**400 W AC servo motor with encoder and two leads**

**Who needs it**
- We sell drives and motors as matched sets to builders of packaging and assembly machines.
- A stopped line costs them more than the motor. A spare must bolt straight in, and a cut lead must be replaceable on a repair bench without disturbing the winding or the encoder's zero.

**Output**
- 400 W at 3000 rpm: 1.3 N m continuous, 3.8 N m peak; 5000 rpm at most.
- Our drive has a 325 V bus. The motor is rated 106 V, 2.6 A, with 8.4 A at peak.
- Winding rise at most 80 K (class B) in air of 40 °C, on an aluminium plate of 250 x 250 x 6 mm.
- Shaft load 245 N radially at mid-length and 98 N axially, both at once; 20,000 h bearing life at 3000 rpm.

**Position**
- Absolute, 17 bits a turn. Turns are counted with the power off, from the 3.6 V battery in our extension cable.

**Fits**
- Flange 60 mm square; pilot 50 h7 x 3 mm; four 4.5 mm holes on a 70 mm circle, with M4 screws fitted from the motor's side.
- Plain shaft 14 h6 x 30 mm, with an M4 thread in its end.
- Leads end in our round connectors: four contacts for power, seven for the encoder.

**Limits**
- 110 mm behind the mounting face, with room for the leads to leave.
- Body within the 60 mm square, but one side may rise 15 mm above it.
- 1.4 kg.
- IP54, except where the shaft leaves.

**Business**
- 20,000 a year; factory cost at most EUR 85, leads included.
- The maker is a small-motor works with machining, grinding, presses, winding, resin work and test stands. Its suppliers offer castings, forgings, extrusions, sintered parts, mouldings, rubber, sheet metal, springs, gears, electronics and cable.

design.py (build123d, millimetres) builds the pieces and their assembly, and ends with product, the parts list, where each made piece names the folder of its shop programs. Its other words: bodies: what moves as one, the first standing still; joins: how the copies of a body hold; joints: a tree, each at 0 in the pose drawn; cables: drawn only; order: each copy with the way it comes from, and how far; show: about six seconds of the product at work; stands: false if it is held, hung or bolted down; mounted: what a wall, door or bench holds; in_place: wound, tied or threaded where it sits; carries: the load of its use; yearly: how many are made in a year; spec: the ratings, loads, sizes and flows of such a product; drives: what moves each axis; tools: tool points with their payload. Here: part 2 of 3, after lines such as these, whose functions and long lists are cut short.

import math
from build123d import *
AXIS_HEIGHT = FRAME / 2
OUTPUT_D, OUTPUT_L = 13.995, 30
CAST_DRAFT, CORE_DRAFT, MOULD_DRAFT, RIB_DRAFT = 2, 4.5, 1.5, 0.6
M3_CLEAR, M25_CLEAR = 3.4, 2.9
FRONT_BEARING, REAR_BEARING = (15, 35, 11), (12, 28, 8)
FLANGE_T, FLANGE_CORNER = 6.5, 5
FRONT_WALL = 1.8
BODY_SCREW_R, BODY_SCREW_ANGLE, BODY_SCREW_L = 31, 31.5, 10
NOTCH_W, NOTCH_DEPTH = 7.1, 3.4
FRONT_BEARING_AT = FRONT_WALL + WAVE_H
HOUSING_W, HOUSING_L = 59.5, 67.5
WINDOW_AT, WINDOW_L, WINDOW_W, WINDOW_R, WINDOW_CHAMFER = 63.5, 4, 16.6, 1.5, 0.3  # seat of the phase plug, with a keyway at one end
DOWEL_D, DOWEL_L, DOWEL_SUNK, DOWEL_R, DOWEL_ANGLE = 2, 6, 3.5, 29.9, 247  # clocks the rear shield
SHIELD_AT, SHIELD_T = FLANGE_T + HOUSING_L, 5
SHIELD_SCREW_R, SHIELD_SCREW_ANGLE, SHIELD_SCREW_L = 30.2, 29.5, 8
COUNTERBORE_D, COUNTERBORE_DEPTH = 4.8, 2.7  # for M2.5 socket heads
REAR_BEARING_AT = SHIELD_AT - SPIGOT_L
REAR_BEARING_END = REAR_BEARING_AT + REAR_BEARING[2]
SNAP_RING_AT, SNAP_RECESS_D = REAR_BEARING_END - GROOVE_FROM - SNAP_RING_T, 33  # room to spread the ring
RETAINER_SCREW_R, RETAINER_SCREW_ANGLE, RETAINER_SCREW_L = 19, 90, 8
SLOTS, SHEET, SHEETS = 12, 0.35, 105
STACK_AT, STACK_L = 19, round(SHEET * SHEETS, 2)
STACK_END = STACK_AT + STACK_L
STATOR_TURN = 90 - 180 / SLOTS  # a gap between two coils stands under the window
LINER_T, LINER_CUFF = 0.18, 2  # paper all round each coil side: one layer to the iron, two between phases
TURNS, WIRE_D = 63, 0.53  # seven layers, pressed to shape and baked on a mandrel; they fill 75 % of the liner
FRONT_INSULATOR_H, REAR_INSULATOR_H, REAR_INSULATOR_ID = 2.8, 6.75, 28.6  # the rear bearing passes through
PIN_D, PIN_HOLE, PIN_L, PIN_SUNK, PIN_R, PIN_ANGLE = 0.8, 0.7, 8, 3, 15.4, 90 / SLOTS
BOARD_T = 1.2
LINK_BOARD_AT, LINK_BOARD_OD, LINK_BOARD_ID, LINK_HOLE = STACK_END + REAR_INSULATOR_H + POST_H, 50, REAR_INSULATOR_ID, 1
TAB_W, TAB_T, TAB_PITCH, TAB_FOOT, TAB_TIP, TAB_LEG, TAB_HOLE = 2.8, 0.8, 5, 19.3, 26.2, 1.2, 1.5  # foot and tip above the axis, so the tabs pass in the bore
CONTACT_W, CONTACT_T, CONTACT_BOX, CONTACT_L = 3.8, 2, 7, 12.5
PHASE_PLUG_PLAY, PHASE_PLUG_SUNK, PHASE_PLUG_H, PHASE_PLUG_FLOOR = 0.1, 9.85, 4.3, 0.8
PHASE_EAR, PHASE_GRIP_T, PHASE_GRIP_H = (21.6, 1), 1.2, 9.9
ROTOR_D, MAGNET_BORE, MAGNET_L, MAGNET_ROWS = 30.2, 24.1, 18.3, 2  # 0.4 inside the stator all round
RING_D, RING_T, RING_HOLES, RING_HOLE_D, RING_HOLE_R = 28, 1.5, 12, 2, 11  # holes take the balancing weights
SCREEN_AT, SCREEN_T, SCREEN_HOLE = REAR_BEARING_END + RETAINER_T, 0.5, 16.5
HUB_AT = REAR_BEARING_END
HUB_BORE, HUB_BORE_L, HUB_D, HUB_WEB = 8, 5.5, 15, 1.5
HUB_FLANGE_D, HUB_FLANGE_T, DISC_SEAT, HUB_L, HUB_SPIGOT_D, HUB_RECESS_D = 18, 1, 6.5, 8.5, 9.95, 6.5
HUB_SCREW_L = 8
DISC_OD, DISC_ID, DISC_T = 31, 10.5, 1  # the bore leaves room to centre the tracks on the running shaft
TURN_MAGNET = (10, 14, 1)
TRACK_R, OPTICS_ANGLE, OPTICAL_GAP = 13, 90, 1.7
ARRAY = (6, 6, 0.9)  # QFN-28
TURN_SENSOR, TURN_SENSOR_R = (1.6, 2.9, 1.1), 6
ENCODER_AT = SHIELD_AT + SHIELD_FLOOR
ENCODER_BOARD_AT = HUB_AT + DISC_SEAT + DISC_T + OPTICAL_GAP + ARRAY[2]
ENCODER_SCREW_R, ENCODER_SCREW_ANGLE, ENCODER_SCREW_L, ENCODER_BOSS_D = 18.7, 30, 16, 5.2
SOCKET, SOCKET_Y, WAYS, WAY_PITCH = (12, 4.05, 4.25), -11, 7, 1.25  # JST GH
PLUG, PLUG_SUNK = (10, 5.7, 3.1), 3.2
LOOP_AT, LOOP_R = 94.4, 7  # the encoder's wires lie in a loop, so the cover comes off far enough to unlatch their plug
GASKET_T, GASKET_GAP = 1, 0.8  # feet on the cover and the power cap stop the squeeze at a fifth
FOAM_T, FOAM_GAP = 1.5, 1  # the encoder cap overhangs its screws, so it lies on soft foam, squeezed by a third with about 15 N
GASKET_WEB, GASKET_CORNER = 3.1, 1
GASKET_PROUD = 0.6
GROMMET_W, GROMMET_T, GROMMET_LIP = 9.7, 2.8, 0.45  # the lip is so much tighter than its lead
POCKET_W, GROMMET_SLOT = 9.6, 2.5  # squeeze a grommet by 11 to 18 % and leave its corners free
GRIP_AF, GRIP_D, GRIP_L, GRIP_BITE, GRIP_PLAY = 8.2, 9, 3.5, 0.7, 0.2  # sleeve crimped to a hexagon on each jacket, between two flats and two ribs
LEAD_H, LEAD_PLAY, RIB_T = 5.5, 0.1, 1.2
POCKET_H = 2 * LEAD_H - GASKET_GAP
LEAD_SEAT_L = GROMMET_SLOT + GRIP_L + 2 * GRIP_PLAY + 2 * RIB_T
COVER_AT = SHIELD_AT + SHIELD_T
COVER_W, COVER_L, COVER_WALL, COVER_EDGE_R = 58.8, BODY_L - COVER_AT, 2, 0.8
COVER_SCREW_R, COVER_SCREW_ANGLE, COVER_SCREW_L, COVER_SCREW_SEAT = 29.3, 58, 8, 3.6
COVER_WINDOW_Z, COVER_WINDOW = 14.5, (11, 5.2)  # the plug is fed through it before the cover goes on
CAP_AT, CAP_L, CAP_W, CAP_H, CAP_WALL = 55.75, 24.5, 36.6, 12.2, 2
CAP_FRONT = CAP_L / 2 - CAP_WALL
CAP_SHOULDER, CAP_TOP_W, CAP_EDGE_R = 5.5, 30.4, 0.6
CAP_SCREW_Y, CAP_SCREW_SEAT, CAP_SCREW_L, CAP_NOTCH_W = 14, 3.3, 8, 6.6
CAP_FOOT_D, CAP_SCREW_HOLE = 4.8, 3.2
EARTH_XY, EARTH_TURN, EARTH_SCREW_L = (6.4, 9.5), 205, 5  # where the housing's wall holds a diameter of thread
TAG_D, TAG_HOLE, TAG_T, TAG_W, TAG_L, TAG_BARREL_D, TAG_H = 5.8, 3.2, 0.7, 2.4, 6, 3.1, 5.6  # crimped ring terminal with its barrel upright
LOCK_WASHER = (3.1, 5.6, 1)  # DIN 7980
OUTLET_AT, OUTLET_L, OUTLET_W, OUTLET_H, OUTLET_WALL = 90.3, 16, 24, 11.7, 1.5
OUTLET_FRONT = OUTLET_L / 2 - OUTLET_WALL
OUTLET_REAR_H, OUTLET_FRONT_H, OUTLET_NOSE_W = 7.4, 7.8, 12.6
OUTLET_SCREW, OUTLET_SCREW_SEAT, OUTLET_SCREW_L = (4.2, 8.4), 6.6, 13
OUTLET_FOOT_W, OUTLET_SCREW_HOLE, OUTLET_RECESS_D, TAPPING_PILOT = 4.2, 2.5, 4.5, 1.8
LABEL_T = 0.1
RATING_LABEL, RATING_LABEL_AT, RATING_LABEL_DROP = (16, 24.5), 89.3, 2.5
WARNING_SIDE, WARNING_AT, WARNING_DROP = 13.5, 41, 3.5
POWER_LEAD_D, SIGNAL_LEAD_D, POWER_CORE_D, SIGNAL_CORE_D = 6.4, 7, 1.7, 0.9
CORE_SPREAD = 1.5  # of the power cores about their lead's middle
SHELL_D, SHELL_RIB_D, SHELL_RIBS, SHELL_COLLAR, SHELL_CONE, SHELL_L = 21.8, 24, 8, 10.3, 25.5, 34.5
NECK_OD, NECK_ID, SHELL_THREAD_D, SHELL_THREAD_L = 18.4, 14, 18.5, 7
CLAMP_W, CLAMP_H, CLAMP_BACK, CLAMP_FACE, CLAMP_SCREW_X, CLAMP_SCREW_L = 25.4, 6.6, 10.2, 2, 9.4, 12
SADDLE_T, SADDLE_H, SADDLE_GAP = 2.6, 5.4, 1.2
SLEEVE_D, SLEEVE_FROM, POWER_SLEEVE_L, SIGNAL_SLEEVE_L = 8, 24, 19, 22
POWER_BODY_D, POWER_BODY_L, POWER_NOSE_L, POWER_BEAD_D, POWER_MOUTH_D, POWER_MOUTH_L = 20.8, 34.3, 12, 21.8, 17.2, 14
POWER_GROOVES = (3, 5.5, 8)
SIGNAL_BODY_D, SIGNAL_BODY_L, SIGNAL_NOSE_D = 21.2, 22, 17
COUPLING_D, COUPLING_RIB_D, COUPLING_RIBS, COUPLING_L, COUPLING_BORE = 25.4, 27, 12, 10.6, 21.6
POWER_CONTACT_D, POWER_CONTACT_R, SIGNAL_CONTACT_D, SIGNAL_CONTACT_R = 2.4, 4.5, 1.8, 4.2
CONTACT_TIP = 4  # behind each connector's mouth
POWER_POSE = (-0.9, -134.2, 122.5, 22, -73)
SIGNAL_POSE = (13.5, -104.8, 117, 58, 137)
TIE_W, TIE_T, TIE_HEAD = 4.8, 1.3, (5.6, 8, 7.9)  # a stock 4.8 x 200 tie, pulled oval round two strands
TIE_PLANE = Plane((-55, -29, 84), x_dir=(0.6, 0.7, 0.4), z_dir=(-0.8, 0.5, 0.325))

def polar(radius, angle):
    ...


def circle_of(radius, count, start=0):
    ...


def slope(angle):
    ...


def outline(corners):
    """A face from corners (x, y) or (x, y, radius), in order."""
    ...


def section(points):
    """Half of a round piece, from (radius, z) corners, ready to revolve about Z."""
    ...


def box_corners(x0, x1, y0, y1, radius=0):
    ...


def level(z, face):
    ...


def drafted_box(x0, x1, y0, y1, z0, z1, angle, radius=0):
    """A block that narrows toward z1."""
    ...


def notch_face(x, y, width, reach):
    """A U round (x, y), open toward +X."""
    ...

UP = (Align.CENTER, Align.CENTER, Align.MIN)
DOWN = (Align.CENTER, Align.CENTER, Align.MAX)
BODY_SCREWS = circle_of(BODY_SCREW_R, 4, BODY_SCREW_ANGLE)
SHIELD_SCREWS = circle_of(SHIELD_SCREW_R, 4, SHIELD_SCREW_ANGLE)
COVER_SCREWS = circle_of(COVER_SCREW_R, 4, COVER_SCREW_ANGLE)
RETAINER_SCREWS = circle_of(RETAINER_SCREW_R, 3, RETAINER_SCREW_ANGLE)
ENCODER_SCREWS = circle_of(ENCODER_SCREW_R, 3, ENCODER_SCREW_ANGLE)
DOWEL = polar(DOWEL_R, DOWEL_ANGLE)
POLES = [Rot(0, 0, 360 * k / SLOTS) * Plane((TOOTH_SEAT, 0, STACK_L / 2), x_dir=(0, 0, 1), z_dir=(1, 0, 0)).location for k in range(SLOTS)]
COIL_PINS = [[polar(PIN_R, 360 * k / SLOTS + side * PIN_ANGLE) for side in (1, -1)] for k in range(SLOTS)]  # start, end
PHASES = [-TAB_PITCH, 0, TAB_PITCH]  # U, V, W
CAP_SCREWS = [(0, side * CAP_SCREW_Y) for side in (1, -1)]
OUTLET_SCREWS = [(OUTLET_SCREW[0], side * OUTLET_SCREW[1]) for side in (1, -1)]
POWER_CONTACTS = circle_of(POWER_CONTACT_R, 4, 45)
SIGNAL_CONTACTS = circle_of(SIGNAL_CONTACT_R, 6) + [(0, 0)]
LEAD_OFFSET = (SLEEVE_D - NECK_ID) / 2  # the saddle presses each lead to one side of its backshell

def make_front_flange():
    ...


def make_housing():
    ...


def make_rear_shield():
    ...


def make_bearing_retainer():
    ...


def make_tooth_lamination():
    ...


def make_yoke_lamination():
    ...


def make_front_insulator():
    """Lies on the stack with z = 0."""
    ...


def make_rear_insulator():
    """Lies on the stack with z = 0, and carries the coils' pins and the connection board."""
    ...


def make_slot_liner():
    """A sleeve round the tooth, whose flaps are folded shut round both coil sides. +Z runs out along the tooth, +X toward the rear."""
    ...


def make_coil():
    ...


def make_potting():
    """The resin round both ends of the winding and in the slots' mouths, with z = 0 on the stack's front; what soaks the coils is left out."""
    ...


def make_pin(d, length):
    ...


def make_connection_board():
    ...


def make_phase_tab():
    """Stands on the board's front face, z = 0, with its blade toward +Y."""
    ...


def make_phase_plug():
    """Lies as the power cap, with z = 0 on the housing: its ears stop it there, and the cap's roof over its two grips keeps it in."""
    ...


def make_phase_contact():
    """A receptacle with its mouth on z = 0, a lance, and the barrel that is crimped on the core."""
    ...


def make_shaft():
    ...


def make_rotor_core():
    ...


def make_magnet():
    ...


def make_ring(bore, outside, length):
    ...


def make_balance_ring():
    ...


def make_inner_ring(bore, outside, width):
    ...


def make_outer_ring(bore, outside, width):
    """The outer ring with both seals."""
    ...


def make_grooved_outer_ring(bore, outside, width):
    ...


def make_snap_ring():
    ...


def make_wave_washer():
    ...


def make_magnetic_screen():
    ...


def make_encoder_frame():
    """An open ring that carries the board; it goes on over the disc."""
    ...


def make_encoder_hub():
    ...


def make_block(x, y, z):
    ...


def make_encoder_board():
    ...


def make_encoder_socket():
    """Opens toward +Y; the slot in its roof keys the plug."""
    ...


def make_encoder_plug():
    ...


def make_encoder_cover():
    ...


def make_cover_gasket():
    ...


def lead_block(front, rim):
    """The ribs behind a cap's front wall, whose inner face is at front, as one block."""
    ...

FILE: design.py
def lead_seat(front, rim, lead_d):
    """A lead's way through wall and ribs, and the pockets of its grommet and cord grip; all are open below, so the cap drops over them."""
    half, lean, back = (lead_d + LEAD_PLAY) / 2, (POCKET_H - rim) * slope(RIB_DRAFT), front - LEAD_SEAT_L
    flats = GRIP_AF / 2 + lean
    with BuildPart() as seat:
        way = [(-half - lean, rim), (half + lean, rim), (half, LEAD_H + half, half - 0.05), (-half, LEAD_H + half, half - 0.05)]
        extrude(Plane.YZ.offset(back - 0.5) * outline(way), LEAD_SEAT_L + CAP_WALL + 1)
        add(drafted_box(front - GROMMET_SLOT, front, -POCKET_W / 2, POCKET_W / 2, rim, POCKET_H, RIB_DRAFT))
        add(drafted_box(back + RIB_T, front - GROMMET_SLOT - RIB_T, -flats, flats, rim, POCKET_H, RIB_DRAFT))
    return seat.part


def cap_shape(inset, top):
    """The power cap's body: drafted ends, and sides that slope in above a shoulder."""
    half, low, high = CAP_W / 2 - inset, CAP_W / 2 - inset - 0.25, CAP_TOP_W / 2 - inset * 0.65
    points = [(half, GASKET_GAP), (low, CAP_SHOULDER - inset * 0.2), (high, top)]
    with BuildPart() as shape:
        extrude(Plane.YZ * outline(points + [(-y, z) for y, z in points[::-1]]), CAP_L, both=True)
        add(drafted_box(inset - CAP_L / 2, CAP_L / 2 - inset, -CAP_W, CAP_W, GASKET_GAP, top, MOULD_DRAFT), mode=Mode.INTERSECT)
        fillet([e for e in shape.edges() if e.center().Z > GASKET_GAP + 0.1], CAP_EDGE_R)
    return shape.part


def cap_notches(width, floor):
    with BuildPart() as notches:
        faces = [level(z, notch_face(CAP_SCREW_Y, 0, width + 2 * (z - floor) * slope(1), CAP_NOTCH_W)) for z in (floor, CAP_H + 1)]
        notch = loft(faces, ruled=True, mode=Mode.PRIVATE)
        with PolarLocations(0, 2, 90):
            add(notch)
    return notches.part


def cap_skin():
    with BuildPart() as skin:
        add(cap_shape(0, CAP_H))
        add(cap_notches(CAP_NOTCH_W, CAP_SCREW_SEAT), mode=Mode.SUBTRACT)
    return skin.part


def cap_room():
    with BuildPart() as room:
        add(cap_shape(CAP_WALL, POCKET_H))
        add(cap_notches(CAP_NOTCH_W + 2 * RIB_T, 0), mode=Mode.SUBTRACT)
        add(lead_block(CAP_FRONT, GASKET_GAP), mode=Mode.SUBTRACT)
    return room.part


def make_power_cap():
    """Lies as on the motor: +X toward the shaft, z = 0 on the housing."""
    with BuildPart() as cap:
        add(cap_skin())
        add(cap_room(), mode=Mode.SUBTRACT)
        add(lead_seat(CAP_FRONT, GASKET_GAP, POWER_LEAD_D), mode=Mode.SUBTRACT)
        with Locations(*CAP_SCREWS):
            Cylinder(CAP_FOOT_D / 2, GASKET_GAP, align=UP)
            Hole(CAP_SCREW_HOLE / 2)
    return cap.part


def cap_gasket_corners():
    """The outline, and the opening for the phase plug and the earth tag."""
    x, y, slot = CAP_L / 2 + GASKET_PROUD, CAP_W / 2 + GASKET_PROUD, CAP_FOOT_D / 2 + 0.1
    side = [(x, y, GASKET_CORNER), (slot, y, GASKET_CORNER), (slot, CAP_SCREW_Y - slot, slot - 0.05), (-slot, CAP_SCREW_Y - slot, slot - 0.05), (-slot, y, GASKET_CORNER), (-x, y, GASKET_CORNER)]
    front, waist, back, ear = CAP_FRONT - GROMMET_SLOT - RIB_T, CAP_SCREW_Y - slot - GASKET_WEB, -slot - GASKET_WEB, PHASE_EAR[0] / 2 + 0.5
    (u, v), r = EARTH_XY, TAG_D / 2 + 0.2
    lobe = [(front, -waist, 2), (front, v - r, 0.5), (u + r, v - r, r - 0.7), (u + r, v + r, r - 0.1), (u - r, v + r, r - 0.2), (u - r, v, 0.5), (u - r - 1.9, waist, 1)]
    rear = [(back, waist, 1.5), (back, ear, 0.5), (GASKET_WEB - x, ear, 0.5)]
    edge, opening = [half + [(a, -b, c) for a, b, c in half[::-1]] for half in (side, rear)]
    return edge, lobe + opening


def make_cap_gasket():
    edge, opening = cap_gasket_corners()
    with BuildPart() as gasket:
        extrude(outline(edge), GASKET_T)
        extrude(outline(opening), GASKET_T, mode=Mode.SUBTRACT)
    return gasket.part


def outlet_shape(inset):
    """The encoder cap's gabled body."""
    x, top = OUTLET_L / 2 - inset, OUTLET_H - inset * 1.15
    gable = [(-x - 1, FOAM_GAP), (x + 1, FOAM_GAP), (x + 1, top - (x + 1) * (OUTLET_H - OUTLET_FRONT_H) / (OUTLET_L / 2)), (0, top), (-x - 1, top - (x + 1) * (OUTLET_H - OUTLET_REAR_H) / (OUTLET_L / 2))]
    with BuildPart() as shape:
        add(drafted_box(-x, x, inset - OUTLET_W / 2, OUTLET_W / 2 - inset, FOAM_GAP, OUTLET_H, MOULD_DRAFT, CAP_EDGE_R))
        extrude(Plane.XZ * outline(gable), OUTLET_W, both=True, mode=Mode.INTERSECT)
    return shape.part


def outlet_skin():
    with BuildPart() as skin:
        add(outlet_shape(0))
        add(drafted_box(0, OUTLET_L / 2, -OUTLET_NOSE_W / 2, OUTLET_NOSE_W / 2, FOAM_GAP, OUTLET_H, MOULD_DRAFT))
        with Locations(*[(x, y, OUTLET_SCREW_SEAT) for x, y in OUTLET_SCREWS]):
            Cone(OUTLET_RECESS_D / 2, OUTLET_RECESS_D / 2 + 0.1, OUTLET_H - OUTLET_SCREW_SEAT, align=UP, mode=Mode.SUBTRACT)
    return skin.part


def outlet_room():
    with BuildPart() as room:
        add(outlet_shape(OUTLET_WALL))
        add(drafted_box(-OUTLET_L, 0, -OUTLET_W, OUTLET_W, FOAM_GAP, OUTLET_H, RIB_DRAFT), mode=Mode.INTERSECT)
        add(lead_block(OUTLET_FRONT, FOAM_GAP), mode=Mode.SUBTRACT)
    return room.part


def make_encoder_cap():
    """Lies as on the motor: +X toward the shaft, z = 0 on the cover's pad."""
    with BuildPart() as cap:
        add(outlet_skin())
        add(outlet_room(), mode=Mode.SUBTRACT)
        add(lead_seat(OUTLET_FRONT, FOAM_GAP, SIGNAL_LEAD_D), mode=Mode.SUBTRACT)
        for side in (1, -1):  # the feet reach the front corners, so that the gasket can't tip the cap
            ys = sorted([side * (OUTLET_SCREW[1] - OUTLET_FOOT_W / 2), side * (OUTLET_W / 2 - 0.5)])
            extrude(outline(box_corners(OUTLET_SCREW[0] - OUTLET_FOOT_W / 2, OUTLET_L / 2 - 0.5, *ys, 1.5)), FOAM_GAP)
        with Locations(*OUTLET_SCREWS):
            Cone(OUTLET_SCREW_HOLE / 2 + OUTLET_SCREW_SEAT * slope(RIB_DRAFT), OUTLET_SCREW_HOLE / 2, OUTLET_SCREW_SEAT, align=UP, mode=Mode.SUBTRACT)
    return cap.part


def outlet_gasket_corners():
    """The outline, and the opening over the cover's window."""
    x, y, slot = OUTLET_L / 2, OUTLET_W / 2, OUTLET_FOOT_W / 2 + 0.15
    side = [(x, OUTLET_SCREW[1] - slot, GASKET_CORNER), (OUTLET_SCREW[0] - slot, OUTLET_SCREW[1] - slot, 1.5), (OUTLET_SCREW[0] - slot, y, GASKET_CORNER), (-x, y, GASKET_CORNER)]
    front = OUTLET_AT - COVER_AT - COVER_WINDOW_Z + COVER_WINDOW[1] / 2
    return side + [(a, -b, r) for a, b, r in side[::-1]], box_corners(GASKET_WEB - x, front, -COVER_WINDOW[0] / 2, COVER_WINDOW[0] / 2, 1.5)


def make_encoder_cap_gasket():
    edge, opening = outlet_gasket_corners()
    with BuildPart() as gasket:
        extrude(outline(edge), FOAM_T)
        extrude(outline(opening), FOAM_T, mode=Mode.SUBTRACT)
    return gasket.part


def make_grommet(lead_d, rim, wall):
    """A plate whose bore narrows to a lip round the lead; its sill shuts the slot in the cap's wall. +Z runs out along the lead, +Y up."""
    mouth, lip, half, foot, top = lead_d / 2 + 0.15, (lead_d - GROMMET_LIP) / 2, GROMMET_T / 2, rim - LEAD_H, POCKET_H + 0.1 - LEAD_H
    x, sill, end = GROMMET_W / 2, (lead_d + LEAD_PLAY) / 2, GROMMET_SLOT / 2 + wall - 0.2
    with BuildPart() as grommet:
        extrude(outline([(-x, foot, 0.5), (x, foot, 0.5), (x, top, 3), (-x, top, 3)]), half, both=True)
        extrude(outline(box_corners(-sill, sill, foot, -0.7 * mouth)), end)
        revolve(section([(0, -half), (mouth, -half), (lip, -half / 2), (lip, half / 2), (mouth, half), (mouth, end), (0, end)]), mode=Mode.SUBTRACT)
    return grommet.part


def make_power_grommet():
    return make_grommet(POWER_LEAD_D, GASKET_GAP, CAP_WALL)


def make_encoder_grommet():
    return make_grommet(SIGNAL_LEAD_D, FOAM_GAP, OUTLET_WALL)


def make_cord_grip(lead_d):
    """As crimped: a hexagon with blunt corners, and two of its flats upright."""
    with BuildPart() as grip:
        with BuildSketch():
            RegularPolygon(GRIP_AF / 2, 6, major_radius=False, rotation=30)
            Circle(GRIP_D / 2, mode=Mode.INTERSECT)
            RegularPolygon((lead_d - GRIP_BITE) / 2, 6, major_radius=False, rotation=30, mode=Mode.SUBTRACT)
        extrude(amount=GRIP_L)
    return grip.part


def make_earth_tag():
    """A ring terminal whose tongue is bent up into the crimped barrel."""
    bend, rise = TAG_L - TAG_BARREL_D / 2, 2 * TAG_T
    with BuildPart() as tag:
        Cylinder(TAG_D / 2, TAG_T, align=UP)
        extrude(Plane.XZ * outline([(0, 0), (bend + TAG_T, 0, 1.5 * TAG_T), (bend + TAG_T, rise + 1), (bend, rise + 1), (bend, TAG_T, TAG_T / 2), (0, TAG_T)]), TAG_W / 2, both=True)
        Hole(TAG_HOLE / 2)
        with Locations((TAG_L, 0, rise)):
            Cylinder(TAG_BARREL_D / 2, TAG_H - rise, align=UP)
            Cylinder(POWER_CORE_D / 2, TAG_H - rise, align=UP, mode=Mode.SUBTRACT)
    return tag.part


def make_rating_label():
    with BuildPart() as label:
        with BuildSketch():
            RectangleRounded(*RATING_LABEL, 0.8)
        extrude(amount=LABEL_T)
    return label.part


def make_warning_label():
    with BuildPart() as label:
        extrude(outline([(*p, 0.6) for p in circle_of(WARNING_SIDE / math.sqrt(3), 3, 90)]), LABEL_T)
    return label.part


# ---- Connectors: +Z runs from the mating face toward the lead
def grip_ribs(base_d, tip_d, length, width):
    with BuildPart() as rib:
        with Locations((tip_d / 2, 0, 0)):
            Box(tip_d - base_d, width, length, align=(Align.MAX, Align.CENTER, Align.MIN))
        fillet(rib.faces().sort_by(Axis.X)[-1].edges(), width / 3)
    return rib.part


def make_backshell():
    clamp = SHELL_CONE + CLAMP_H / 2
    with BuildPart() as block:
        with BuildSketch(Plane.XY.offset(SHELL_CONE)) as band:
            with Locations((0, CLAMP_W / 2 - CLAMP_BACK)):
                Circle(CLAMP_W / 2 + 0.1)
            with Locations((0, CLAMP_FACE)):
                Rectangle(2 * CLAMP_W, CLAMP_W, align=(Align.CENTER, Align.MIN), mode=Mode.SUBTRACT)
        extrude(amount=CLAMP_H)
        fillet(block.edges().filter_by(GeomType.CIRCLE), 1.2)
    with BuildPart() as shell:
        revolve(section([(0, 0), (SHELL_D / 2, 0), (SHELL_D / 2, SHELL_COLLAR), (NECK_OD / 2, SHELL_CONE), (NECK_OD / 2, SHELL_L, 0.8), (0, SHELL_L)]))
        add(block.part)
        with PolarLocations(0, SHELL_RIBS, 10):
            add(grip_ribs(SHELL_D, SHELL_RIB_D, SHELL_COLLAR - 0.5, 2))
        revolve(section([(0, 0), (SHELL_THREAD_D / 2, 0), (SHELL_THREAD_D / 2, SHELL_COLLAR), (NECK_ID / 2, SHELL_CONE), (NECK_ID / 2, SHELL_L - 0.6), (NECK_ID / 2 + 0.6, SHELL_L), (0, SHELL_L)]), mode=Mode.SUBTRACT)
        with Locations((0, CLAMP_FACE, clamp)):  # slot for the saddle
            Box(CLAMP_W, NECK_OD, SADDLE_H + 0.2, align=(Align.CENTER, Align.MIN, Align.CENTER), mode=Mode.SUBTRACT)
        with BuildSketch(Plane.XZ):
            with Locations((0, clamp)), GridLocations(2 * CLAMP_SCREW_X, 0, 2, 1):
                Circle(2.5 / 2)
        extrude(amount=CLAMP_W, both=True, mode=Mode.SUBTRACT)
    return shell.part


def make_saddle():
    """Its bar lies on z = 0 and its tongue points down onto the lead."""
    reach = CLAMP_FACE + SADDLE_GAP - LEAD_OFFSET
    with BuildPart() as saddle:
        with BuildSketch():
            SlotCenterToCenter(2 * CLAMP_SCREW_X, SADDLE_H)
        extrude(amount=SADDLE_T)
        Box(SLEEVE_D + 1, SADDLE_H, reach - SLEEVE_D / 4, align=DOWN)
        with Locations((0, 0, -reach)):
            Cylinder(SLEEVE_D / 2, SADDLE_H, rotation=(90, 0, 0), mode=Mode.SUBTRACT)
        with Locations((0, 0, SADDLE_T)):
            Box(2 * CLAMP_SCREW_X - SADDLE_H - 1, SADDLE_H - 2, 2, mode=Mode.SUBTRACT)
        with GridLocations(2 * CLAMP_SCREW_X, 0, 2, 1):
            Hole(M25_CLEAR / 2)
    return saddle.part


def make_power_connector():
    """A free receptacle: threaded nose, bead, long sleeve and a stub for the backshell."""
    r, end = POWER_BODY_D / 2, POWER_BODY_L + SHELL_THREAD_L
    grooves = [p for z in POWER_GROOVES for p in ((r, z - 0.5), (r - 0.45, z), (r, z + 0.5))]
    with BuildPart() as body:
        revolve(section([(0, POWER_MOUTH_L), (POWER_MOUTH_D / 2, POWER_MOUTH_L), (POWER_MOUTH_D / 2, 0), (r - 0.3, 0), (r, 0.3), *grooves, (r, POWER_NOSE_L), (POWER_BEAD_D / 2, POWER_NOSE_L),
                         (POWER_BEAD_D / 2, POWER_NOSE_L + 2), (r, POWER_NOSE_L + 3), (r, POWER_BODY_L), (SHELL_THREAD_D / 2, POWER_BODY_L), (SHELL_THREAD_D / 2, end),
                         (NECK_ID / 2 + 0.5, end), (NECK_ID / 2 + 0.5, POWER_BODY_L - 6), (0, POWER_BODY_L - 6)]))
        with Locations((0, POWER_MOUTH_D / 2, 1)):  # key
            Box(2, 2, POWER_MOUTH_L, align=UP)
        with Locations(*POWER_CONTACTS):
            Hole(POWER_CONTACT_D / 2)
    return body.part


def make_encoder_connector():
    """A plug: keyed nose, a collar for the coupling ring and a stub for the backshell."""
    r, end, collar = SIGNAL_BODY_D / 2, SIGNAL_BODY_L + SHELL_THREAD_L, COUPLING_L - 2
    with BuildPart() as body:
        revolve(section([(0, 1), (SIGNAL_NOSE_D / 2, 1), (SIGNAL_NOSE_D / 2, collar - 1.5), (COUPLING_BORE / 2 - 0.1, collar - 1.5), (COUPLING_BORE / 2 - 0.1, collar), (r - 1, collar),
                         (r - 1, COUPLING_L + 0.1), (r, COUPLING_L + 0.1), (r, SIGNAL_BODY_L), (SHELL_THREAD_D / 2, SIGNAL_BODY_L), (SHELL_THREAD_D / 2, end), (NECK_ID / 2, end), (NECK_ID / 2, SIGNAL_BODY_L - 4), (0, SIGNAL_BODY_L - 4)]))
        with Locations((0, SIGNAL_NOSE_D / 2, 0)):  # keyway
            Box(2.2, 2.2, collar - 1.5, align=UP, mode=Mode.SUBTRACT)
        with Locations(*SIGNAL_CONTACTS):
            Hole(SIGNAL_CONTACT_D / 2)
    return body.part


def make_coupling_ring():
    lip = SIGNAL_BODY_D / 2 - 0.9
    with BuildPart() as ring:
        revolve(section([(COUPLING_BORE / 2, 0), (COUPLING_D / 2, 0), (COUPLING_D / 2, COUPLING_L, 0.8), (lip, COUPLING_L), (lip, COUPLING_L - 2), (COUPLING_BORE / 2, COUPLING_L - 2)]))
        with Locations((0, 0, 1)), PolarLocations(0, COUPLING_RIBS, 25):
            add(grip_ribs(COUPLING_D, COUPLING_RIB_D, COUPLING_L - 1.8, 1.8))
    return ring.part


def make_cable_tie():
    """Closed round two turns of the encoder lead, its tail cut off."""
    with BuildPart() as tie:
        with Locations((-SIGNAL_LEAD_D - TIE_HEAD[0] / 2 - 0.5, TIE_HEAD[1] / 4, 0)):
            Box(*TIE_HEAD)
            fillet(tie.edges(), 0.6)
            Box(TIE_T * 2, TIE_HEAD[1], TIE_W + 0.6, mode=Mode.SUBTRACT)
            Box(TIE_T, TIE_HEAD[1], TIE_W + 0.6)
        with BuildSketch():
            SlotCenterToCenter(SIGNAL_LEAD_D, SIGNAL_LEAD_D + 2 * TIE_T)
            SlotCenterToCenter(SIGNAL_LEAD_D, SIGNAL_LEAD_D, mode=Mode.SUBTRACT)
        extrude(amount=TIE_W / 2, both=True)
    return tie.part


# ---- Screws
SOCKET_HEADS = {2.5: (4.5, 2.5, 2), 3: (5.5, 3, 2.5)}  # ISO 4762: across, high, key
PAN_HEADS = {2.2: (4.2, 1.83), 2.5: (5, 2.1), 3: (5.6, 2.4)}  # ISO 7045 and ISO 7049: across, high
BUTTON_HEAD = (5.7, 1.65, 2)  # ISO 7380 M3


def shank(d, length, point=0):
    return [(0, -length), (0.2 if point else 0.38 * d, -length), (d / 2, (point or 0.12 * d) - length), (d / 2, 0)]


def make_socket_screw(d, length):
    across, high, key = SOCKET_HEADS[d]
    with BuildPart() as screw:
        revolve(section([*shank(d, length), (across / 2, 0), (across / 2, 0.9 * high), (across / 2 - 0.1 * high, high), (0, high)]))
        with BuildSketch(Plane.XY.offset(high)):
            RegularPolygon(key / 2, 6, major_radius=False)
        extrude(amount=-0.55 * high, mode=Mode.SUBTRACT)
    return screw.part


def make_pan_screw(d, length, point=0):
    across, high = PAN_HEADS[d]
    with BuildPart() as screw:
        revolve(section([*shank(d, length, point), (across / 2, 0), (across / 2, high, 0.55 * high), (0, high)]))
        with Locations((0, 0, high)), PolarLocations(0, 2, angular_range=180):
            Box(0.55 * across, 0.22 * d, 0.55 * high, align=DOWN, mode=Mode.SUBTRACT)
    return screw.part


def make_dowel():
    with BuildPart() as dowel:
        Cylinder(DOWEL_D / 2, DOWEL_L, align=UP)
        chamfer(dowel.edges().filter_by(GeomType.CIRCLE), DOWEL_D / 10)
    return dowel.part


def make_button_screw(d, length):
    across, high, key = BUTTON_HEAD
    with BuildPart() as screw:
        revolve(section([*shank(d, length), (across / 2, 0), (across / 2, 0.25), (0.38 * across, 0.7 * high), (0.23 * across, high), (0, high)]))
        with BuildSketch(Plane.XY.offset(high)):
            RegularPolygon(key / 2, 6, major_radius=False)
        extrude(amount=-0.6 * high, mode=Mode.SUBTRACT)
    return screw.part


# ---- Places
def behind(depth, turn=0, at=(0, 0)):
    """On the motor's axis, or beside it, so far behind the mounting face."""
    return Plane((-depth, 0, AXIS_HEIGHT), x_dir=(0, -1, 0), z_dir=(-1, 0, 0)).location * Rot(0, 0, turn) * Pos(*at)


def leaning(x, y, heading, rise, roll, radius):
    return Pos(x, y, polar(radius, rise)[0]) * Rot(0, 0, heading) * Rot(0, 90 - rise, 0) * Rot(0, 0, roll)


FLIP = Rot(180, 0, 0)
STATOR = behind(STACK_AT, STATOR_TURN)
TEETH = [STATOR * pole for pole in POLES]
PIN_AT = STACK_END + REAR_INSULATOR_H - PIN_SUNK
CAP = Pos(-CAP_AT, 0, AXIS_HEIGHT + HOUSING_W / 2)
OUTLET = Pos(-OUTLET_AT, 0, AXIS_HEIGHT + COVER_W / 2)
EARTH = CAP * Pos(*EARTH_XY) * Rot(0, 0, EARTH_TURN)
PHASE_PLUG = CAP * Pos(CAP_AT - WINDOW_AT, 0, 0)
PHASE_CONTACTS = [PHASE_PLUG * Pos(0, -at, PHASE_PLUG_FLOOR - PHASE_PLUG_SUNK) for at in PHASES]
LEAD_SEATS = [place * Plane.YZ.offset(front).location * Pos(0, LEAD_H) for place, front in ((CAP, CAP_FRONT), (OUTLET, OUTLET_FRONT))]
GROMMETS = [seat * Pos(0, 0, -GROMMET_SLOT / 2) for seat in LEAD_SEATS]
GRIPS = [seat * Pos(0, 0, RIB_T + GRIP_PLAY - LEAD_SEAT_L) for seat in LEAD_SEATS]
POWER_JACKET_END, SIGNAL_JACKET_END = CAP_FRONT - LEAD_SEAT_L, OUTLET_FRONT - LEAD_SEAT_L
PLUG_PLACE = behind(ENCODER_BOARD_AT + BOARD_T + SOCKET[2] / 2, at=(0, SOCKET_Y + SOCKET[1] / 2 - PLUG_SUNK))
POWER_END = leaning(*POWER_POSE, POWER_BODY_D / 2 - 0.15)
SIGNAL_END = leaning(*SIGNAL_POSE, COUPLING_D / 2)
SHELLS = [POWER_END * Pos(0, 0, POWER_BODY_L), SIGNAL_END * Pos(0, 0, SIGNAL_BODY_L)]
SADDLES = [shell * Pos(0, CLAMP_FACE + SADDLE_GAP, SHELL_CONE + CLAMP_H / 2) * Rot(-90, 0, 0) for shell in SHELLS]
RATING_PLACE = Pos(-RATING_LABEL_AT, (RATING_LABEL_AT - COVER_AT - GASKET_GAP) * slope(MOULD_DRAFT) - COVER_W / 2, AXIS_HEIGHT - RATING_LABEL_DROP) * Rot(0, 0, -MOULD_DRAFT) * Rot(90, 0, 0)

if __name__ == "__main__":
    tooth_lamination, yoke_lamination, slot_liner, coil, coil_pin = make_tooth_lamination(), make_yoke_lamination(), make_slot_liner(), make_coil(), make_pin(PIN_D, PIN_L)
    magnet, balance_ring, backshell, saddle = make_magnet(), make_balance_ring(), make_backshell(), make_saddle()
    phase_tab, phase_contact, retainer_screw = make_phase_tab(), make_phase_contact(), make_socket_screw(2.5, RETAINER_SCREW_L)
    body_screw, small_screw, encoder_screw = make_socket_screw(3, BODY_SCREW_L), make_socket_screw(2.5, SHIELD_SCREW_L), make_pan_screw(2.5, ENCODER_SCREW_L)
    cap_screw, outlet_screw, clamp_screw = make_pan_screw(3, CAP_SCREW_L), make_pan_screw(2.2, OUTLET_SCREW_L, 1.76), make_pan_screw(2.5, CLAMP_SCREW_L)
    power_contact, signal_contact = make_pin(POWER_CONTACT_D, POWER_BODY_L - 5 - CONTACT_TIP), make_pin(SIGNAL_CONTACT_D, SIGNAL_BODY_L - 3 - CONTACT_TIP)
    assembly = Compound(children=[
        behind(FLANGE_T) * make_housing(),  # Housing-1
        behind(0) * make_front_flange(),  # Front flange-1
        *[behind(NOTCH_DEPTH, at=p) * FLIP * body_screw for p in BODY_SCREWS],  # Body screw
        behind(SHIELD_AT - DOWEL_SUNK, at=DOWEL) * make_dowel(),  # Shield dowel-1
        behind(SHIELD_AT) * make_rear_shield(),  # Rear shield-1
        *[behind(COVER_AT - COUNTERBORE_DEPTH, at=p) * small_screw for p in SHIELD_SCREWS],  # Shield screw
        behind(REAR_BEARING_END) * make_bearing_retainer(),  # Bearing retainer-1
        *[behind(SCREEN_AT + SCREEN_T, at=p) * retainer_screw for p in RETAINER_SCREWS],  # Retainer screw
        behind(FRONT_WALL) * make_wave_washer(),  # Wave washer-1
        behind(FRONT_BEARING_AT) * make_outer_ring(*FRONT_BEARING),  # Front bearing outer ring-1
        behind(FRONT_BEARING_AT) * make_inner_ring(*FRONT_BEARING),  # Front bearing inner ring-1
        behind(REAR_BEARING_AT) * make_grooved_outer_ring(*REAR_BEARING),  # Rear bearing outer ring-1
        behind(REAR_BEARING_AT) * make_inner_ring(*REAR_BEARING),  # Rear bearing inner ring-1
        behind(SNAP_RING_AT, RETAINER_SCREW_ANGLE + 60) * make_snap_ring(),  # Snap ring-1
        *[behind(STACK_AT + k * SHEET, STATOR_TURN) * tooth_lamination for k in range(SHEETS)],  # Tooth lamination
        *[behind(STACK_AT + k * SHEET, STATOR_TURN) * yoke_lamination for k in range(SHEETS)],  # Yoke lamination
        STATOR * FLIP * make_front_insulator(),  # Front insulator-1
        behind(STACK_END, STATOR_TURN) * make_rear_insulator(),  # Rear insulator-1
        *[place * slot_liner for place in TEETH],  # Slot liner
        *[place * coil for place in TEETH],  # Coil
        *[behind(PIN_AT, STATOR_TURN, p) * coil_pin for pins in COIL_PINS for p in pins],  # Coil pin
        STATOR * make_potting(),  # Potting-1
        behind(LINK_BOARD_AT, STATOR_TURN) * make_connection_board(),  # Connection board-1
        *[behind(LINK_BOARD_AT, at=(x, TAB_FOOT)) * phase_tab for x in PHASES],  # Phase tab
        behind(0) * make_shaft(),  # Shaft-1
        behind(STACK_AT) * make_rotor_core(),  # Rotor core-1
        *[behind(STACK_AT + row * MAGNET_L) * magnet for row in range(MAGNET_ROWS)],  # Magnet
        *[behind(depth) * balance_ring for depth in (STACK_AT - RING_T, STACK_END)],  # Balance ring
        behind(SCREEN_AT) * make_magnetic_screen(),  # Magnetic screen-1
        behind(ENCODER_AT) * make_encoder_frame(),  # Encoder frame-1
        behind(HUB_AT) * make_encoder_hub(),  # Encoder hub-1

        behind(HUB_AT + DISC_SEAT) * make_ring(DISC_ID, DISC_OD, DISC_T),  # Code disc-1
        behind(HUB_AT + DISC_SEAT + DISC_T) * make_ring(*TURN_MAGNET),  # Turn magnet-1
        behind(HUB_AT + HUB_BORE_L + HUB_WEB) * make_button_screw(3, HUB_SCREW_L),  # Hub screw-1
        behind(ENCODER_BOARD_AT) * make_encoder_board(),  # Encoder board-1
        behind(ENCODER_BOARD_AT - ARRAY[2], OPTICS_ANGLE, (TRACK_R, 0)) * make_block(*ARRAY),  # Photodiode array-1
        behind(ENCODER_BOARD_AT - TURN_SENSOR[2], at=(TURN_SENSOR_R, 0)) * make_block(*TURN_SENSOR),  # Turn sensor-1
        behind(ENCODER_BOARD_AT + BOARD_T, at=(0, SOCKET_Y)) * make_encoder_socket(),  # Encoder socket-1
        PLUG_PLACE * make_encoder_plug(),  # Encoder plug-1
        *[behind(ENCODER_BOARD_AT + BOARD_T, at=p) * encoder_screw for p in ENCODER_SCREWS],  # Encoder screw
        behind(COVER_AT) * make_cover_gasket(),  # Cover gasket-1
        behind(COVER_AT) * make_encoder_cover(),  # Encoder cover-1
        *[behind(COVER_AT + COVER_SCREW_SEAT, at=p) * small_screw for p in COVER_SCREWS],  # Cover screw
        OUTLET * make_encoder_cap_gasket(),  # Encoder cap gasket-1
        OUTLET * make_encoder_cap(),  # Encoder cap-1
        *[OUTLET * Pos(x, y, OUTLET_SCREW_SEAT) * outlet_screw for x, y in OUTLET_SCREWS],  # Encoder cap screw
        EARTH * make_earth_tag(),  # Earth tag-1
        EARTH * Pos(0, 0, TAG_T) * make_ring(*LOCK_WASHER),  # Earth lock washer-1
        EARTH * Pos(0, 0, TAG_T + LOCK_WASHER[2]) * make_pan_screw(3, EARTH_SCREW_L),  # Earth screw-1
        PHASE_PLUG * make_phase_plug(),  # Phase plug-1
        *[place * phase_contact for place in PHASE_CONTACTS],  # Phase contact
        CAP * make_cap_gasket(),  # Power cap gasket-1
        CAP * make_power_cap(),  # Power cap-1
        *[CAP * Pos(x, y, CAP_SCREW_SEAT) * cap_screw for x, y in CAP_SCREWS],  # Power cap screw
        GROMMETS[0] * make_power_grommet(),  # Power grommet-1
        GROMMETS[1] * make_encoder_grommet(),  # Encoder grommet-1
        GRIPS[0] * make_cord_grip(POWER_LEAD_D),  # Power cord grip-1
        GRIPS[1] * make_cord_grip(SIGNAL_LEAD_D),  # Encoder cord grip-1
        RATING_PLACE * make_rating_label(),  # Rating label-1
        Pos(-WARNING_AT, -HOUSING_W / 2, AXIS_HEIGHT - WARNING_DROP) * Rot(90, 0, 0) * make_warning_label(),  # Warning label-1
        POWER_END * make_power_connector(),  # Power connector-1
        *[POWER_END * Pos(x, y, CONTACT_TIP) * power_contact for x, y in POWER_CONTACTS],  # Power contact
        SIGNAL_END * make_encoder_connector(),  # Encoder connector-1
        SIGNAL_END * make_coupling_ring(),  # Coupling ring-1
        *[SIGNAL_END * Pos(x, y, CONTACT_TIP) * signal_contact for x, y in SIGNAL_CONTACTS],  # Signal contact
        *[place * backshell for place in SHELLS],  # Backshell
        *[place * saddle for place in SADDLES],  # Clamp saddle
        *[place * Pos(side * CLAMP_SCREW_X, 0, SADDLE_T) * clamp_screw for place in SADDLES for side in (1, -1)],  # Clamp screw
        SHELLS[0] * Pos(0, LEAD_OFFSET, SLEEVE_FROM) * make_ring(POWER_LEAD_D, SLEEVE_D, POWER_SLEEVE_L),  # Power lead sleeve-1
        SHELLS[1] * Pos(0, LEAD_OFFSET, SLEEVE_FROM) * make_ring(SIGNAL_LEAD_D, SLEEVE_D, SIGNAL_SLEEVE_L),  # Encoder lead sleeve-1
        TIE_PLANE.location * make_cable_tie(),  # Cable tie-1
    ])


# ---- Leads and wires
def point(place, x=0, y=0, z=0):
    return [round(v, 2) for v in (place * Pos(x, y, z)).position]


def way(place, x=0, y=0, z=0):
    return [round(v, 4) for v in ((place * Pos(x, y, z)).position - place.position).normalized()]


def cable(d, finish, *stations):
    """Each station is a point, or a point and its direction; plain points head from the one before to the one after."""
    spots = [Vector(s[0] if len(s) == 2 else s) for s in stations]
    through = []
    for k, station in enumerate(stations):
        heading = Vector(station[1]) if len(station) == 2 else (spots[k + 1] - spots[k]).normalized() + (spots[k] - spots[k - 1]).normalized()
        through.append(["stator", [round(v, 2) for v in spots[k]], [round(v, 3) for v in heading.normalized()]])
    return {"d": d, "finish": finish, "through": through}


def into_shell(shell, sleeve):
    return [(point(shell, 0, LEAD_OFFSET, z), way(shell, z=-1)) for z in (SLEEVE_FROM + sleeve, SLEEVE_FROM)]


FRONT, REAR, ABOVE, BELOW = [1, 0, 0], [-1, 0, 0], [0, 0, 1], [0, 0, -1]
TIE = TIE_PLANE.location
POWER_LOOP = [(-34.5, 0.5, 66), (-20, 2.5, 69), (-11, 10.5, 70), (-12, 22.5, 68), (-21.5, 31, 67.5), (-40, 29.5, 71.5), (-60, 18.5, 78.5), (-66, 11, 78), (-74, -2.5, 75.5), (-75.5, -22.5, 70),
              (-69, -37.5, 63.5), (-59, -50.5, 56), (-49, -61.5, 49)]
SIGNAL_DROP = [(-75, -3.5, 65), (-70.5, -20, 65.5), (-62.5, -25.5, 62), (-52, -28, 56.5), (-38, -34, 55), (-32.5, -36.5, 64), (-39, -34, 76.5)]
SIGNAL_LOOP = [(-66.5, -19.5, 95), (-73, -13, 92), (-75.5, -12.5, 84), (-72.5, -17.5, 78.5)]
SIGNAL_TAIL = [(-45, -41.5, 78), (-31.5, -51, 75.5), (-18, -61, 72)]
PHASE_COLOURS = ["red", "white", "black", "green"]
SIGNAL_COLOURS = ["red", "black", "orange", "brown", "blue", "violet", "grey"]
EARTH_LOOP = [(-1.6, 0.7, 3), (-4, 3.2, 2.6), (-4.4, 6.6, 5.4), (-1.8, 7.4, 8.8)]  # about 14 of slack, against the phases' 3: the earth is the last core to come taut

leads = [
    cable(POWER_LEAD_D, "black rubber", (point(CAP, POWER_JACKET_END, 0, LEAD_H), FRONT), (point(CAP, CAP_L / 2 + 1, 0, LEAD_H), FRONT), *POWER_LOOP, *into_shell(SHELLS[0], POWER_SLEEVE_L)),
    cable(SIGNAL_LEAD_D, "black rubber", (point(OUTLET, SIGNAL_JACKET_END, 0, LEAD_H), FRONT), (point(OUTLET, OUTLET_L / 2 + 0.5, 0, LEAD_H), FRONT), *SIGNAL_DROP,
          (point(TIE, SIGNAL_LEAD_D / 2), way(TIE, z=1)), *SIGNAL_LOOP, (point(TIE, -SIGNAL_LEAD_D / 2), way(TIE, z=-1)), *SIGNAL_TAIL, *into_shell(SHELLS[1], SIGNAL_SLEEVE_L)),
]
cores = []  # the wires inside the caps and backshells
for side, contact, colour in zip((1, 0, -1), PHASE_CONTACTS, PHASE_COLOURS):
    start = point(CAP, POWER_JACKET_END, side * CORE_SPREAD, LEAD_H + (0 if side else CORE_SPREAD))
    crest = point(contact, 3.6, -side * 1.2, CONTACT_L + 4.3)
    cores.append(cable(POWER_CORE_D, f"{colour} plastic", (start, [-1, 0, 0.3]), (crest, [-1, side * 0.5, 0]), (point(contact, z=CONTACT_L), BELOW)))
cores.append(cable(POWER_CORE_D, "green plastic", (point(CAP, POWER_JACKET_END, 0, LEAD_H - CORE_SPREAD), REAR), *[point(CAP, *p) for p in EARTH_LOOP], (point(EARTH, TAG_L, 0, TAG_H), BELOW)))
LOOP = behind(LOOP_AT, at=(0, SOCKET_Y + SOCKET[1] / 2 - PLUG_SUNK + PLUG[1]))
for k, (x, y) in enumerate([(-2, 0), (-1.4, 1.2), (-0.7, -1.2), (0, 1.8), (0.7, -1.2), (1.4, 1.2), (2, 0)]):
    a = (WAYS // 2 - k) * WAY_PITCH
    turns = [(a, 4 * LOOP_R, 0, -1), (LOOP_R, 3 * LOOP_R + a, 1, 0), (2 * LOOP_R + a, 2 * LOOP_R, 0, -1), (LOOP_R, LOOP_R - a, -1, 0)]
    cores.append(cable(SIGNAL_CORE_D, f"{SIGNAL_COLOURS[k]} plastic", (point(OUTLET, SIGNAL_JACKET_END, x, LEAD_H + y), [-1, 0, -0.6]), (point(OUTLET, OUTLET_AT - LOOP_AT, -a), BELOW),
                       *[(point(LOOP, u, v), way(LOOP, du, dv)) for u, v, du, dv in turns], (point(PLUG_PLACE, a, PLUG[1]), BELOW)))
for shell, end, contacts, top, d, colours in ((SHELLS[0], POWER_END, POWER_CONTACTS, POWER_BODY_L - 5, POWER_CORE_D, PHASE_COLOURS), (SHELLS[1], SIGNAL_END, SIGNAL_CONTACTS, SIGNAL_BODY_L - 3, SIGNAL_CORE_D, SIGNAL_COLOURS)):
    for (x, y), colour in zip(contacts, colours):
        cores.append(cable(d, f"{colour} plastic", (point(shell, 0.4 * x, LEAD_OFFSET + 0.4 * y, SLEEVE_FROM), way(shell, z=-1)), (point(end, x, y, top), way(shell, z=-1))))


# ---- Product
def copies(name, count, first=1):
    return [f"{name}-{k}" for k in range(first, first + count)]


def put(names, source, travel):
    return {"put": [names] if isinstance(names, str) else names, "from": source, "travel": travel}


def group(name, first, *steps):
    return {"group": name, "steps": [{"put": [first]}, *steps]}


def made(folder, material, finish, **more):
    return {"folder": folder, "material": material, "finish": finish, **more}


def bought(name, material, finish, grams, **more):
    return {"bought": name, "material": material, "finish": finish, "grams": grams, **more}


def thread(d, pitch, start, end, male=False):
    return {"male": male, "d": d, "pitch": pitch, "from": start, "to": end}


STARS, YOKES = copies("Tooth lamination", SHEETS), copies("Yoke lamination", SHEETS)
MAGNETS, LINERS, COILS, TABS, RECEPTACLES = copies("Magnet", MAGNET_ROWS), copies("Slot liner", SLOTS), copies("Coil", SLOTS), copies("Phase tab", 3), copies("Phase contact", 3)
LOCKED = [("Body screw", 4, "Housing-1"), ("Shield screw", 4, "Housing-1"), ("Power cap screw", 2, "Housing-1"), ("Retainer screw", 3, "Rear shield-1"),
          ("Cover screw", 4, "Rear shield-1"), ("Encoder screw", 3, "Rear shield-1"), ("Hub screw", 1, "Shaft-1")]
MOULDED = ("PBT-GF30 V0", "#232326 plastic")
POWER_UNIT, SIGNAL_UNIT = "round cable receptacle, 4 crimp pins, 250 V 10 A", "round cable plug with coupling ring, 7 crimp contacts, 60 V 3 A"
CLAMP_UNIT, SHELL_BLACK = "backshell with cable clamp for round connectors", "#151517 plastic"
CLAMP_THREADS = [thread(2.5, 0.45, [x, CLAMP_FACE, SHELL_CONE + CLAMP_H / 2], [x, -6, SHELL_CONE + CLAMP_H / 2]) for x in (CLAMP_SCREW_X, -CLAMP_SCREW_X)]

product = {
    "name": "AC servo motor, 400 W, 60 mm flange",
    "yearly": 20000,
    "pieces": {
        "Housing": made("housing", "aluminium 6063-T6", "aluminium"),  # masked bare at the earth tag and on both ends, which earth flange and shield
        "Front flange": made("front_flange", "aluminium A380", "aluminium"),
        "Rear shield": made("rear_shield", "aluminium A380", "aluminium"),
        "Bearing retainer": made("bearing_retainer", "structural steel S355", "zinc steel"),
        "Tooth lamination": made("tooth_lamination", "electrical steel M270-35A", "steel"),
        "Yoke lamination": made("yoke_lamination", "electrical steel M270-35A", "steel"),
        "Front insulator": made("front_insulator", "PBT-GF30 V0", "ivory plastic"),
        "Rear insulator": made("rear_insulator", "PBT-GF30 V0", "ivory plastic"),
        "Phase plug": made("phase_plug", "PA6 V0", "white plastic"),
        "Connection board": made("connection_board", "FR4", "green"),
        "Shaft": made("shaft", "steel C45", "bright steel"),
        "Rotor core": made("rotor_core", "steel C45", "steel"),
        "Balance ring": made("balance_ring", "brass C260", "brass"),
        "Magnetic screen": made("magnetic_screen", "steel DC01", "zinc steel"),
        "Encoder frame": made("encoder_frame", "PPS-GF40", "black plastic"),
        "Encoder hub": made("encoder_hub", "aluminium 6061-T6", "aluminium"),
        "Encoder board": made("encoder_board", "FR4", "green"),
        "Encoder cover": made("encoder_cover", *MOULDED),
        "Encoder cap": made("encoder_cap", *MOULDED),
        "Power cap": made("power_cap", *MOULDED),
        "Cover gasket": made("cover_gasket", "rubber NBR", "black rubber"),
        "Encoder cap gasket": made("encoder_cap_gasket", "foam", "black rubber"),  # closed-cell silicone foam
        "Power cap gasket": made("power_cap_gasket", "rubber NBR", "light grey rubber"),
        "Power grommet": made("power_grommet", "rubber NBR", "black rubber"),
        "Encoder grommet": made("encoder_grommet", "rubber NBR", "black rubber"),
        "Coil": bought(f"self-bonding enamelled copper winding wire {WIRE_D} mm, class F, {TURNS} turns", "copper", "copper", 11.9),
        "Slot liner": bought(f"aramid insulating paper {LINER_T} mm, class H", "aramid paper", "#e6dcb8 plastic", 0.25),  # cut and folded as each coil is wound
        "Potting": bought("filled potting epoxy, class F, 1 W/mK", "epoxy", "#3a3a3c plastic", 18),
        "Coil pin": bought(f"tinned terminal pin with barbs, {PIN_D} x {PIN_L}", "brass", "tin", 0.03),
        "Phase tab": bought("right-angle solder tab 2.8 x 0.8, DIN 46244, 10 A", "brass", "tin", 0.17),
        "Phase contact": bought("crimp receptacle with lance for a 2.8 x 0.8 tab, 0.75 mm2, 10 A", "phosphor bronze", "tin", 0.3),
        "Magnet": bought(f"radially oriented NdFeB ring magnet N42SH, {ROTOR_D} x {MAGNET_BORE} x {MAGNET_L}", "NdFeB", "nickel", 35.6),
        "Front bearing outer ring": {"bought": "BEARING 6202"},
        "Front bearing inner ring": {"bought": "BEARING 6202"},
        "Rear bearing outer ring": {"bought": "BEARING 6001"},
        "Rear bearing inner ring": {"bought": "BEARING 6001"},
        "Snap ring": bought("snap ring for a 6001 NR bearing, ISO 464, 30.8 x 26.7 x 0.85", "spring steel", "blackened steel", 1.2, flexible=True),
        "Wave washer": bought("wave spring washer for bearing 6202, 34.6 x 29 x 0.4, 60 N", "spring steel", "bright steel", 0.878, flexible=True),
        "Code disc": bought("reflective chrome-on-glass absolute code disc 31 x 10.5 x 1", "glass", "chrome", 1.7),
        "Turn magnet": bought("bonded ring magnet 14 x 10 x 1, two poles", "bonded NdFeB", "dark grey", 0.45),
        "Photodiode array": bought("reflective optical encoder chip with its own LED, 17 bit, 5 V 45 mA, to 125 C", "epoxy", "black plastic", 0.08),
        "Turn sensor": bought("two-channel magnetoresistive sensor chip, 3.3 V, to 125 C", "epoxy", "black plastic", 0.02),
        "Encoder socket": bought("JST GH board socket, 7 ways, side entry", "PA6", "ivory plastic", 0.25),
        "Encoder plug": bought("JST GH crimp plug, 7 ways", "PBT", "white plastic", 0.2),
        "Earth tag": bought("crimp ring terminal M3, 0.75 mm2, bent 90 degrees", "copper", "tin", 0.35),
        "Earth lock washer": bought("spring lock washer M3, DIN 7980, square section, 3.1 x 5.6 x 1", "spring steel", "zinc steel", 0.1),
        "Earth screw": {"bought": f"ISO7045 M3x{EARTH_SCREW_L}"},
        "Shield dowel": {"bought": f"ISO2338 {DOWEL_D}x{DOWEL_L}"},
        "Body screw": {"bought": f"ISO4762 M3x{BODY_SCREW_L}", "finish": "blackened steel"},
        "Shield screw": {"bought": f"ISO4762 M2.5x{SHIELD_SCREW_L}", "finish": "blackened steel"},
        "Retainer screw": {"bought": f"ISO4762 M2.5x{RETAINER_SCREW_L}", "finish": "blackened steel"},
        "Cover screw": {"bought": f"ISO4762 M2.5x{COVER_SCREW_L}", "finish": "blackened steel"},
        "Encoder screw": {"bought": f"ISO7045 M2.5x{ENCODER_SCREW_L}"},
        "Hub screw": {"bought": f"ISO7380 M3x{HUB_SCREW_L}"},
        "Power cap screw": {"bought": f"ISO7045 M3x{CAP_SCREW_L}"},
        "Encoder cap screw": {"bought": f"TAPPING 2.2x{OUTLET_SCREW_L}"},
        "Clamp screw": {"bought": f"ISO7045 M2.5x{CLAMP_SCREW_L}", "finish": "zinc steel"},
        "Power connector": bought(POWER_UNIT, "PA6", SHELL_BLACK, 9, threads=[thread(SHELL_THREAD_D, 1, [0, 0, POWER_BODY_L], [0, 0, POWER_BODY_L + SHELL_THREAD_L], True)]),
        "Power contact": bought(POWER_UNIT, "brass", "silver", 0.7),
        "Encoder connector": bought(SIGNAL_UNIT, "PA6", SHELL_BLACK, 7.5, threads=[thread(SHELL_THREAD_D, 1, [0, 0, SIGNAL_BODY_L], [0, 0, SIGNAL_BODY_L + SHELL_THREAD_L], True)]),
        "Coupling ring": bought(SIGNAL_UNIT, "PA6", SHELL_BLACK, 2.3),
        "Signal contact": bought(SIGNAL_UNIT, "brass", "gold", 0.25),
        "Backshell": bought(CLAMP_UNIT, "PA6", SHELL_BLACK, 5, threads=[thread(SHELL_THREAD_D, 1, [0, 0, 0], [0, 0, SHELL_COLLAR]), *CLAMP_THREADS]),
        "Clamp saddle": bought(CLAMP_UNIT, "PA6", SHELL_BLACK, 0.6),
        "Power cord grip": bought("crimp sleeve for a 6.4 mm lead, 3.5 long, closed to a hexagon of 8.2", "brass", "tin", 0.85),
        "Encoder cord grip": bought("crimp sleeve for a 7 mm lead, 3.5 long, closed to a hexagon of 8.2", "brass", "tin", 0.68),
        "Power lead sleeve": bought("heat-shrink sleeve 9/3, 19 long", "polyolefin rubber", "black rubber", 0.3),
        "Encoder lead sleeve": bought("heat-shrink sleeve 9/3, 22 long", "polyolefin rubber", "black rubber", 0.3),
        "Cable tie": bought("black nylon packing tie, 4.8 wide, closed round two leads", "PA6", SHELL_BLACK, 0.6),
        "Rating label": bought("self-adhesive polyester label 16 x 24.5", "PET", "#d8d8d6 plastic", 0.05),
        "Warning label": bought("self-adhesive polyester warning triangle 13.5", "PET", "#d8cc20 plastic", 0.01),
    },
    "bodies": {
        "stator": ["Housing-1"],
        "rotor": ["Shaft-1", "Rotor core-1", *MAGNETS, *copies("Balance ring", 2), "Front bearing inner ring-1", "Rear bearing inner ring-1",
                  "Encoder hub-1", "Code disc-1", "Turn magnet-1", "Hub screw-1"],
    },
    "joints": [{"name": "shaft", "type": "hinge", "on": "stator", "moves": "rotor", "at": [0, 0, AXIS_HEIGHT], "axis": FRONT}],
    "drives": [{"joint": "shaft", "by": ["Coil-1", "Magnet-1"], "rated": 1.3, "peak": 3.8, "speed": 30000, "brake": False}],
    "tools": [{"on": "Shaft-1", "at": [OUTPUT_L / 2, 0, AXIS_HEIGHT], "payload_kg": 25}],
    "joins": [
        *[[a, b, "glue"] for stack in (STARS, YOKES) for a, b in zip(stack, stack[1:])],  # bonding varnish, baked in the die's stacking chokes
        *[[a, b, "press"] for a, b in zip(STARS, YOKES)],  # the yoke is shrunk onto the teeth; listed sheet by sheet
        *[[sheet, "Housing-1", "press"] for sheet in YOKES],  # shrunk on hot over retaining compound, which holds the loosest fit when warm
        *[[coil, liner, "glue"] for coil, liner in zip(COILS, LINERS)],  # the wire's bonding coat
        *[["Potting-1", name, "glue"] for name in ("Housing-1", "Front insulator-1", "Rear insulator-1", *COILS)],
        *[join for k in range(2 * SLOTS) for pin in [f"Coil pin-{k + 1}"] for join in ([pin, "Rear insulator-1", "press"], [pin, COILS[k // 2], "solder"], [pin, "Connection board-1", "solder"])],
        *[join for tab, contact in zip(TABS, RECEPTACLES) for join in ([tab, "Connection board-1", "solder"], [contact, "Phase plug-1", "snap"], [contact, tab, "press"])],
        *[[name, "Shaft-1", "press"] for name in ("Rotor core-1", "Balance ring-1", "Balance ring-2", "Front bearing inner ring-1", "Rear bearing inner ring-1")],
        *[[name, "Rotor core-1", "glue"] for name in MAGNETS + copies("Balance ring", 2)],
        ["Shield dowel-1", "Housing-1", "press"], ["Snap ring-1", "Rear bearing outer ring-1", "snap"],
        ["Code disc-1", "Encoder hub-1", "glue"], ["Turn magnet-1", "Encoder hub-1", "glue"],
        *[[name, "Encoder board-1", "solder"] for name in ("Photodiode array-1", "Turn sensor-1", "Encoder socket-1")],
        *[[screw, into, "glue"] for name, count, into in LOCKED for screw in copies(name, count)],  # thread-locker, which seals the thread and yields to a key
        ["Encoder plug-1", "Encoder socket-1", "press"],
        ["Rating label-1", "Encoder cover-1", "glue"], ["Warning label-1", "Housing-1", "glue"],
    ],
    # Supply: the drive's inverter, rated 3 x 106 V and 2.6 A, 8.4 A peak, from a 325 V bus, through the power connector, the 0.75 mm2 cores U, V, W and
    # the keyed phase plug under the cap to three tabs on the connection board, which links four coils a phase and the star point.
    # The green core earths the housing. Fuse and overload protection are the drive's; the motor never lies on the mains itself.
    # Encoder: 5 V, 70 mA from the drive and 3.6 V, 10 uA from its battery, through the encoder connector and lead to the board's socket,
    # as 5 V, 0 V, battery plus, battery minus, data plus, data minus and shield. There is no brake or fan; the stop circuit cuts the drive.
    "cables": leads + cores,
    "order": [
        group("teeth", STARS[0], *[put(sheet, REAR, 5) for sheet in STARS[1:]]),
        group("yoke", YOKES[0], *[put(sheet, REAR, 5) for sheet in YOKES[1:]]),
        *[group(f"pole {k + 1}", LINERS[k], {"put": [COILS[k]], "in_place": "wound"}) for k in range(SLOTS)],
        group("pin ring", "Rear insulator-1", put(copies("Coil pin", 2 * SLOTS), REAR, 8)),
        # The star stands on a mandrel; the yoke comes hot, and stops on the rear insulator's noses
        group("wound stator", "@teeth", put("Front insulator-1", FRONT, 5), put("@pin ring", REAR, 5), *[put(f"@pole {k + 1}", way(TEETH[k], z=1), 15) for k in range(SLOTS)], put("@yoke", FRONT, 50)),
        group("link board", "Connection board-1", put(TABS, FRONT, 5)),
        # The rings are glued on dead, then magnetised in one fixture that sets their offset; the rotor is balanced and takes both bearings on the bench
        group("rotor", "Shaft-1", put("Balance ring-1", REAR, 75), put("Rotor core-1", REAR, 75), *[put(name, REAR, 75) for name in MAGNETS], put("Balance ring-2", REAR, 35),
              put(["Rear bearing inner ring-1", "Rear bearing outer ring-1"], REAR, 20), put(["Front bearing inner ring-1", "Front bearing outer ring-1"], FRONT, 50)),
        group("read head", "Encoder board-1", put(["Photodiode array-1", "Turn sensor-1"], FRONT, 5), put("Encoder socket-1", REAR, 6)),
        # Each lead comes with its grommet threaded on, its grip crimped, and its cores ended; the encoder's plug is fed through gasket and cover
        group("phase plug", "Phase plug-1", put(RECEPTACLES, ABOVE, 20)),
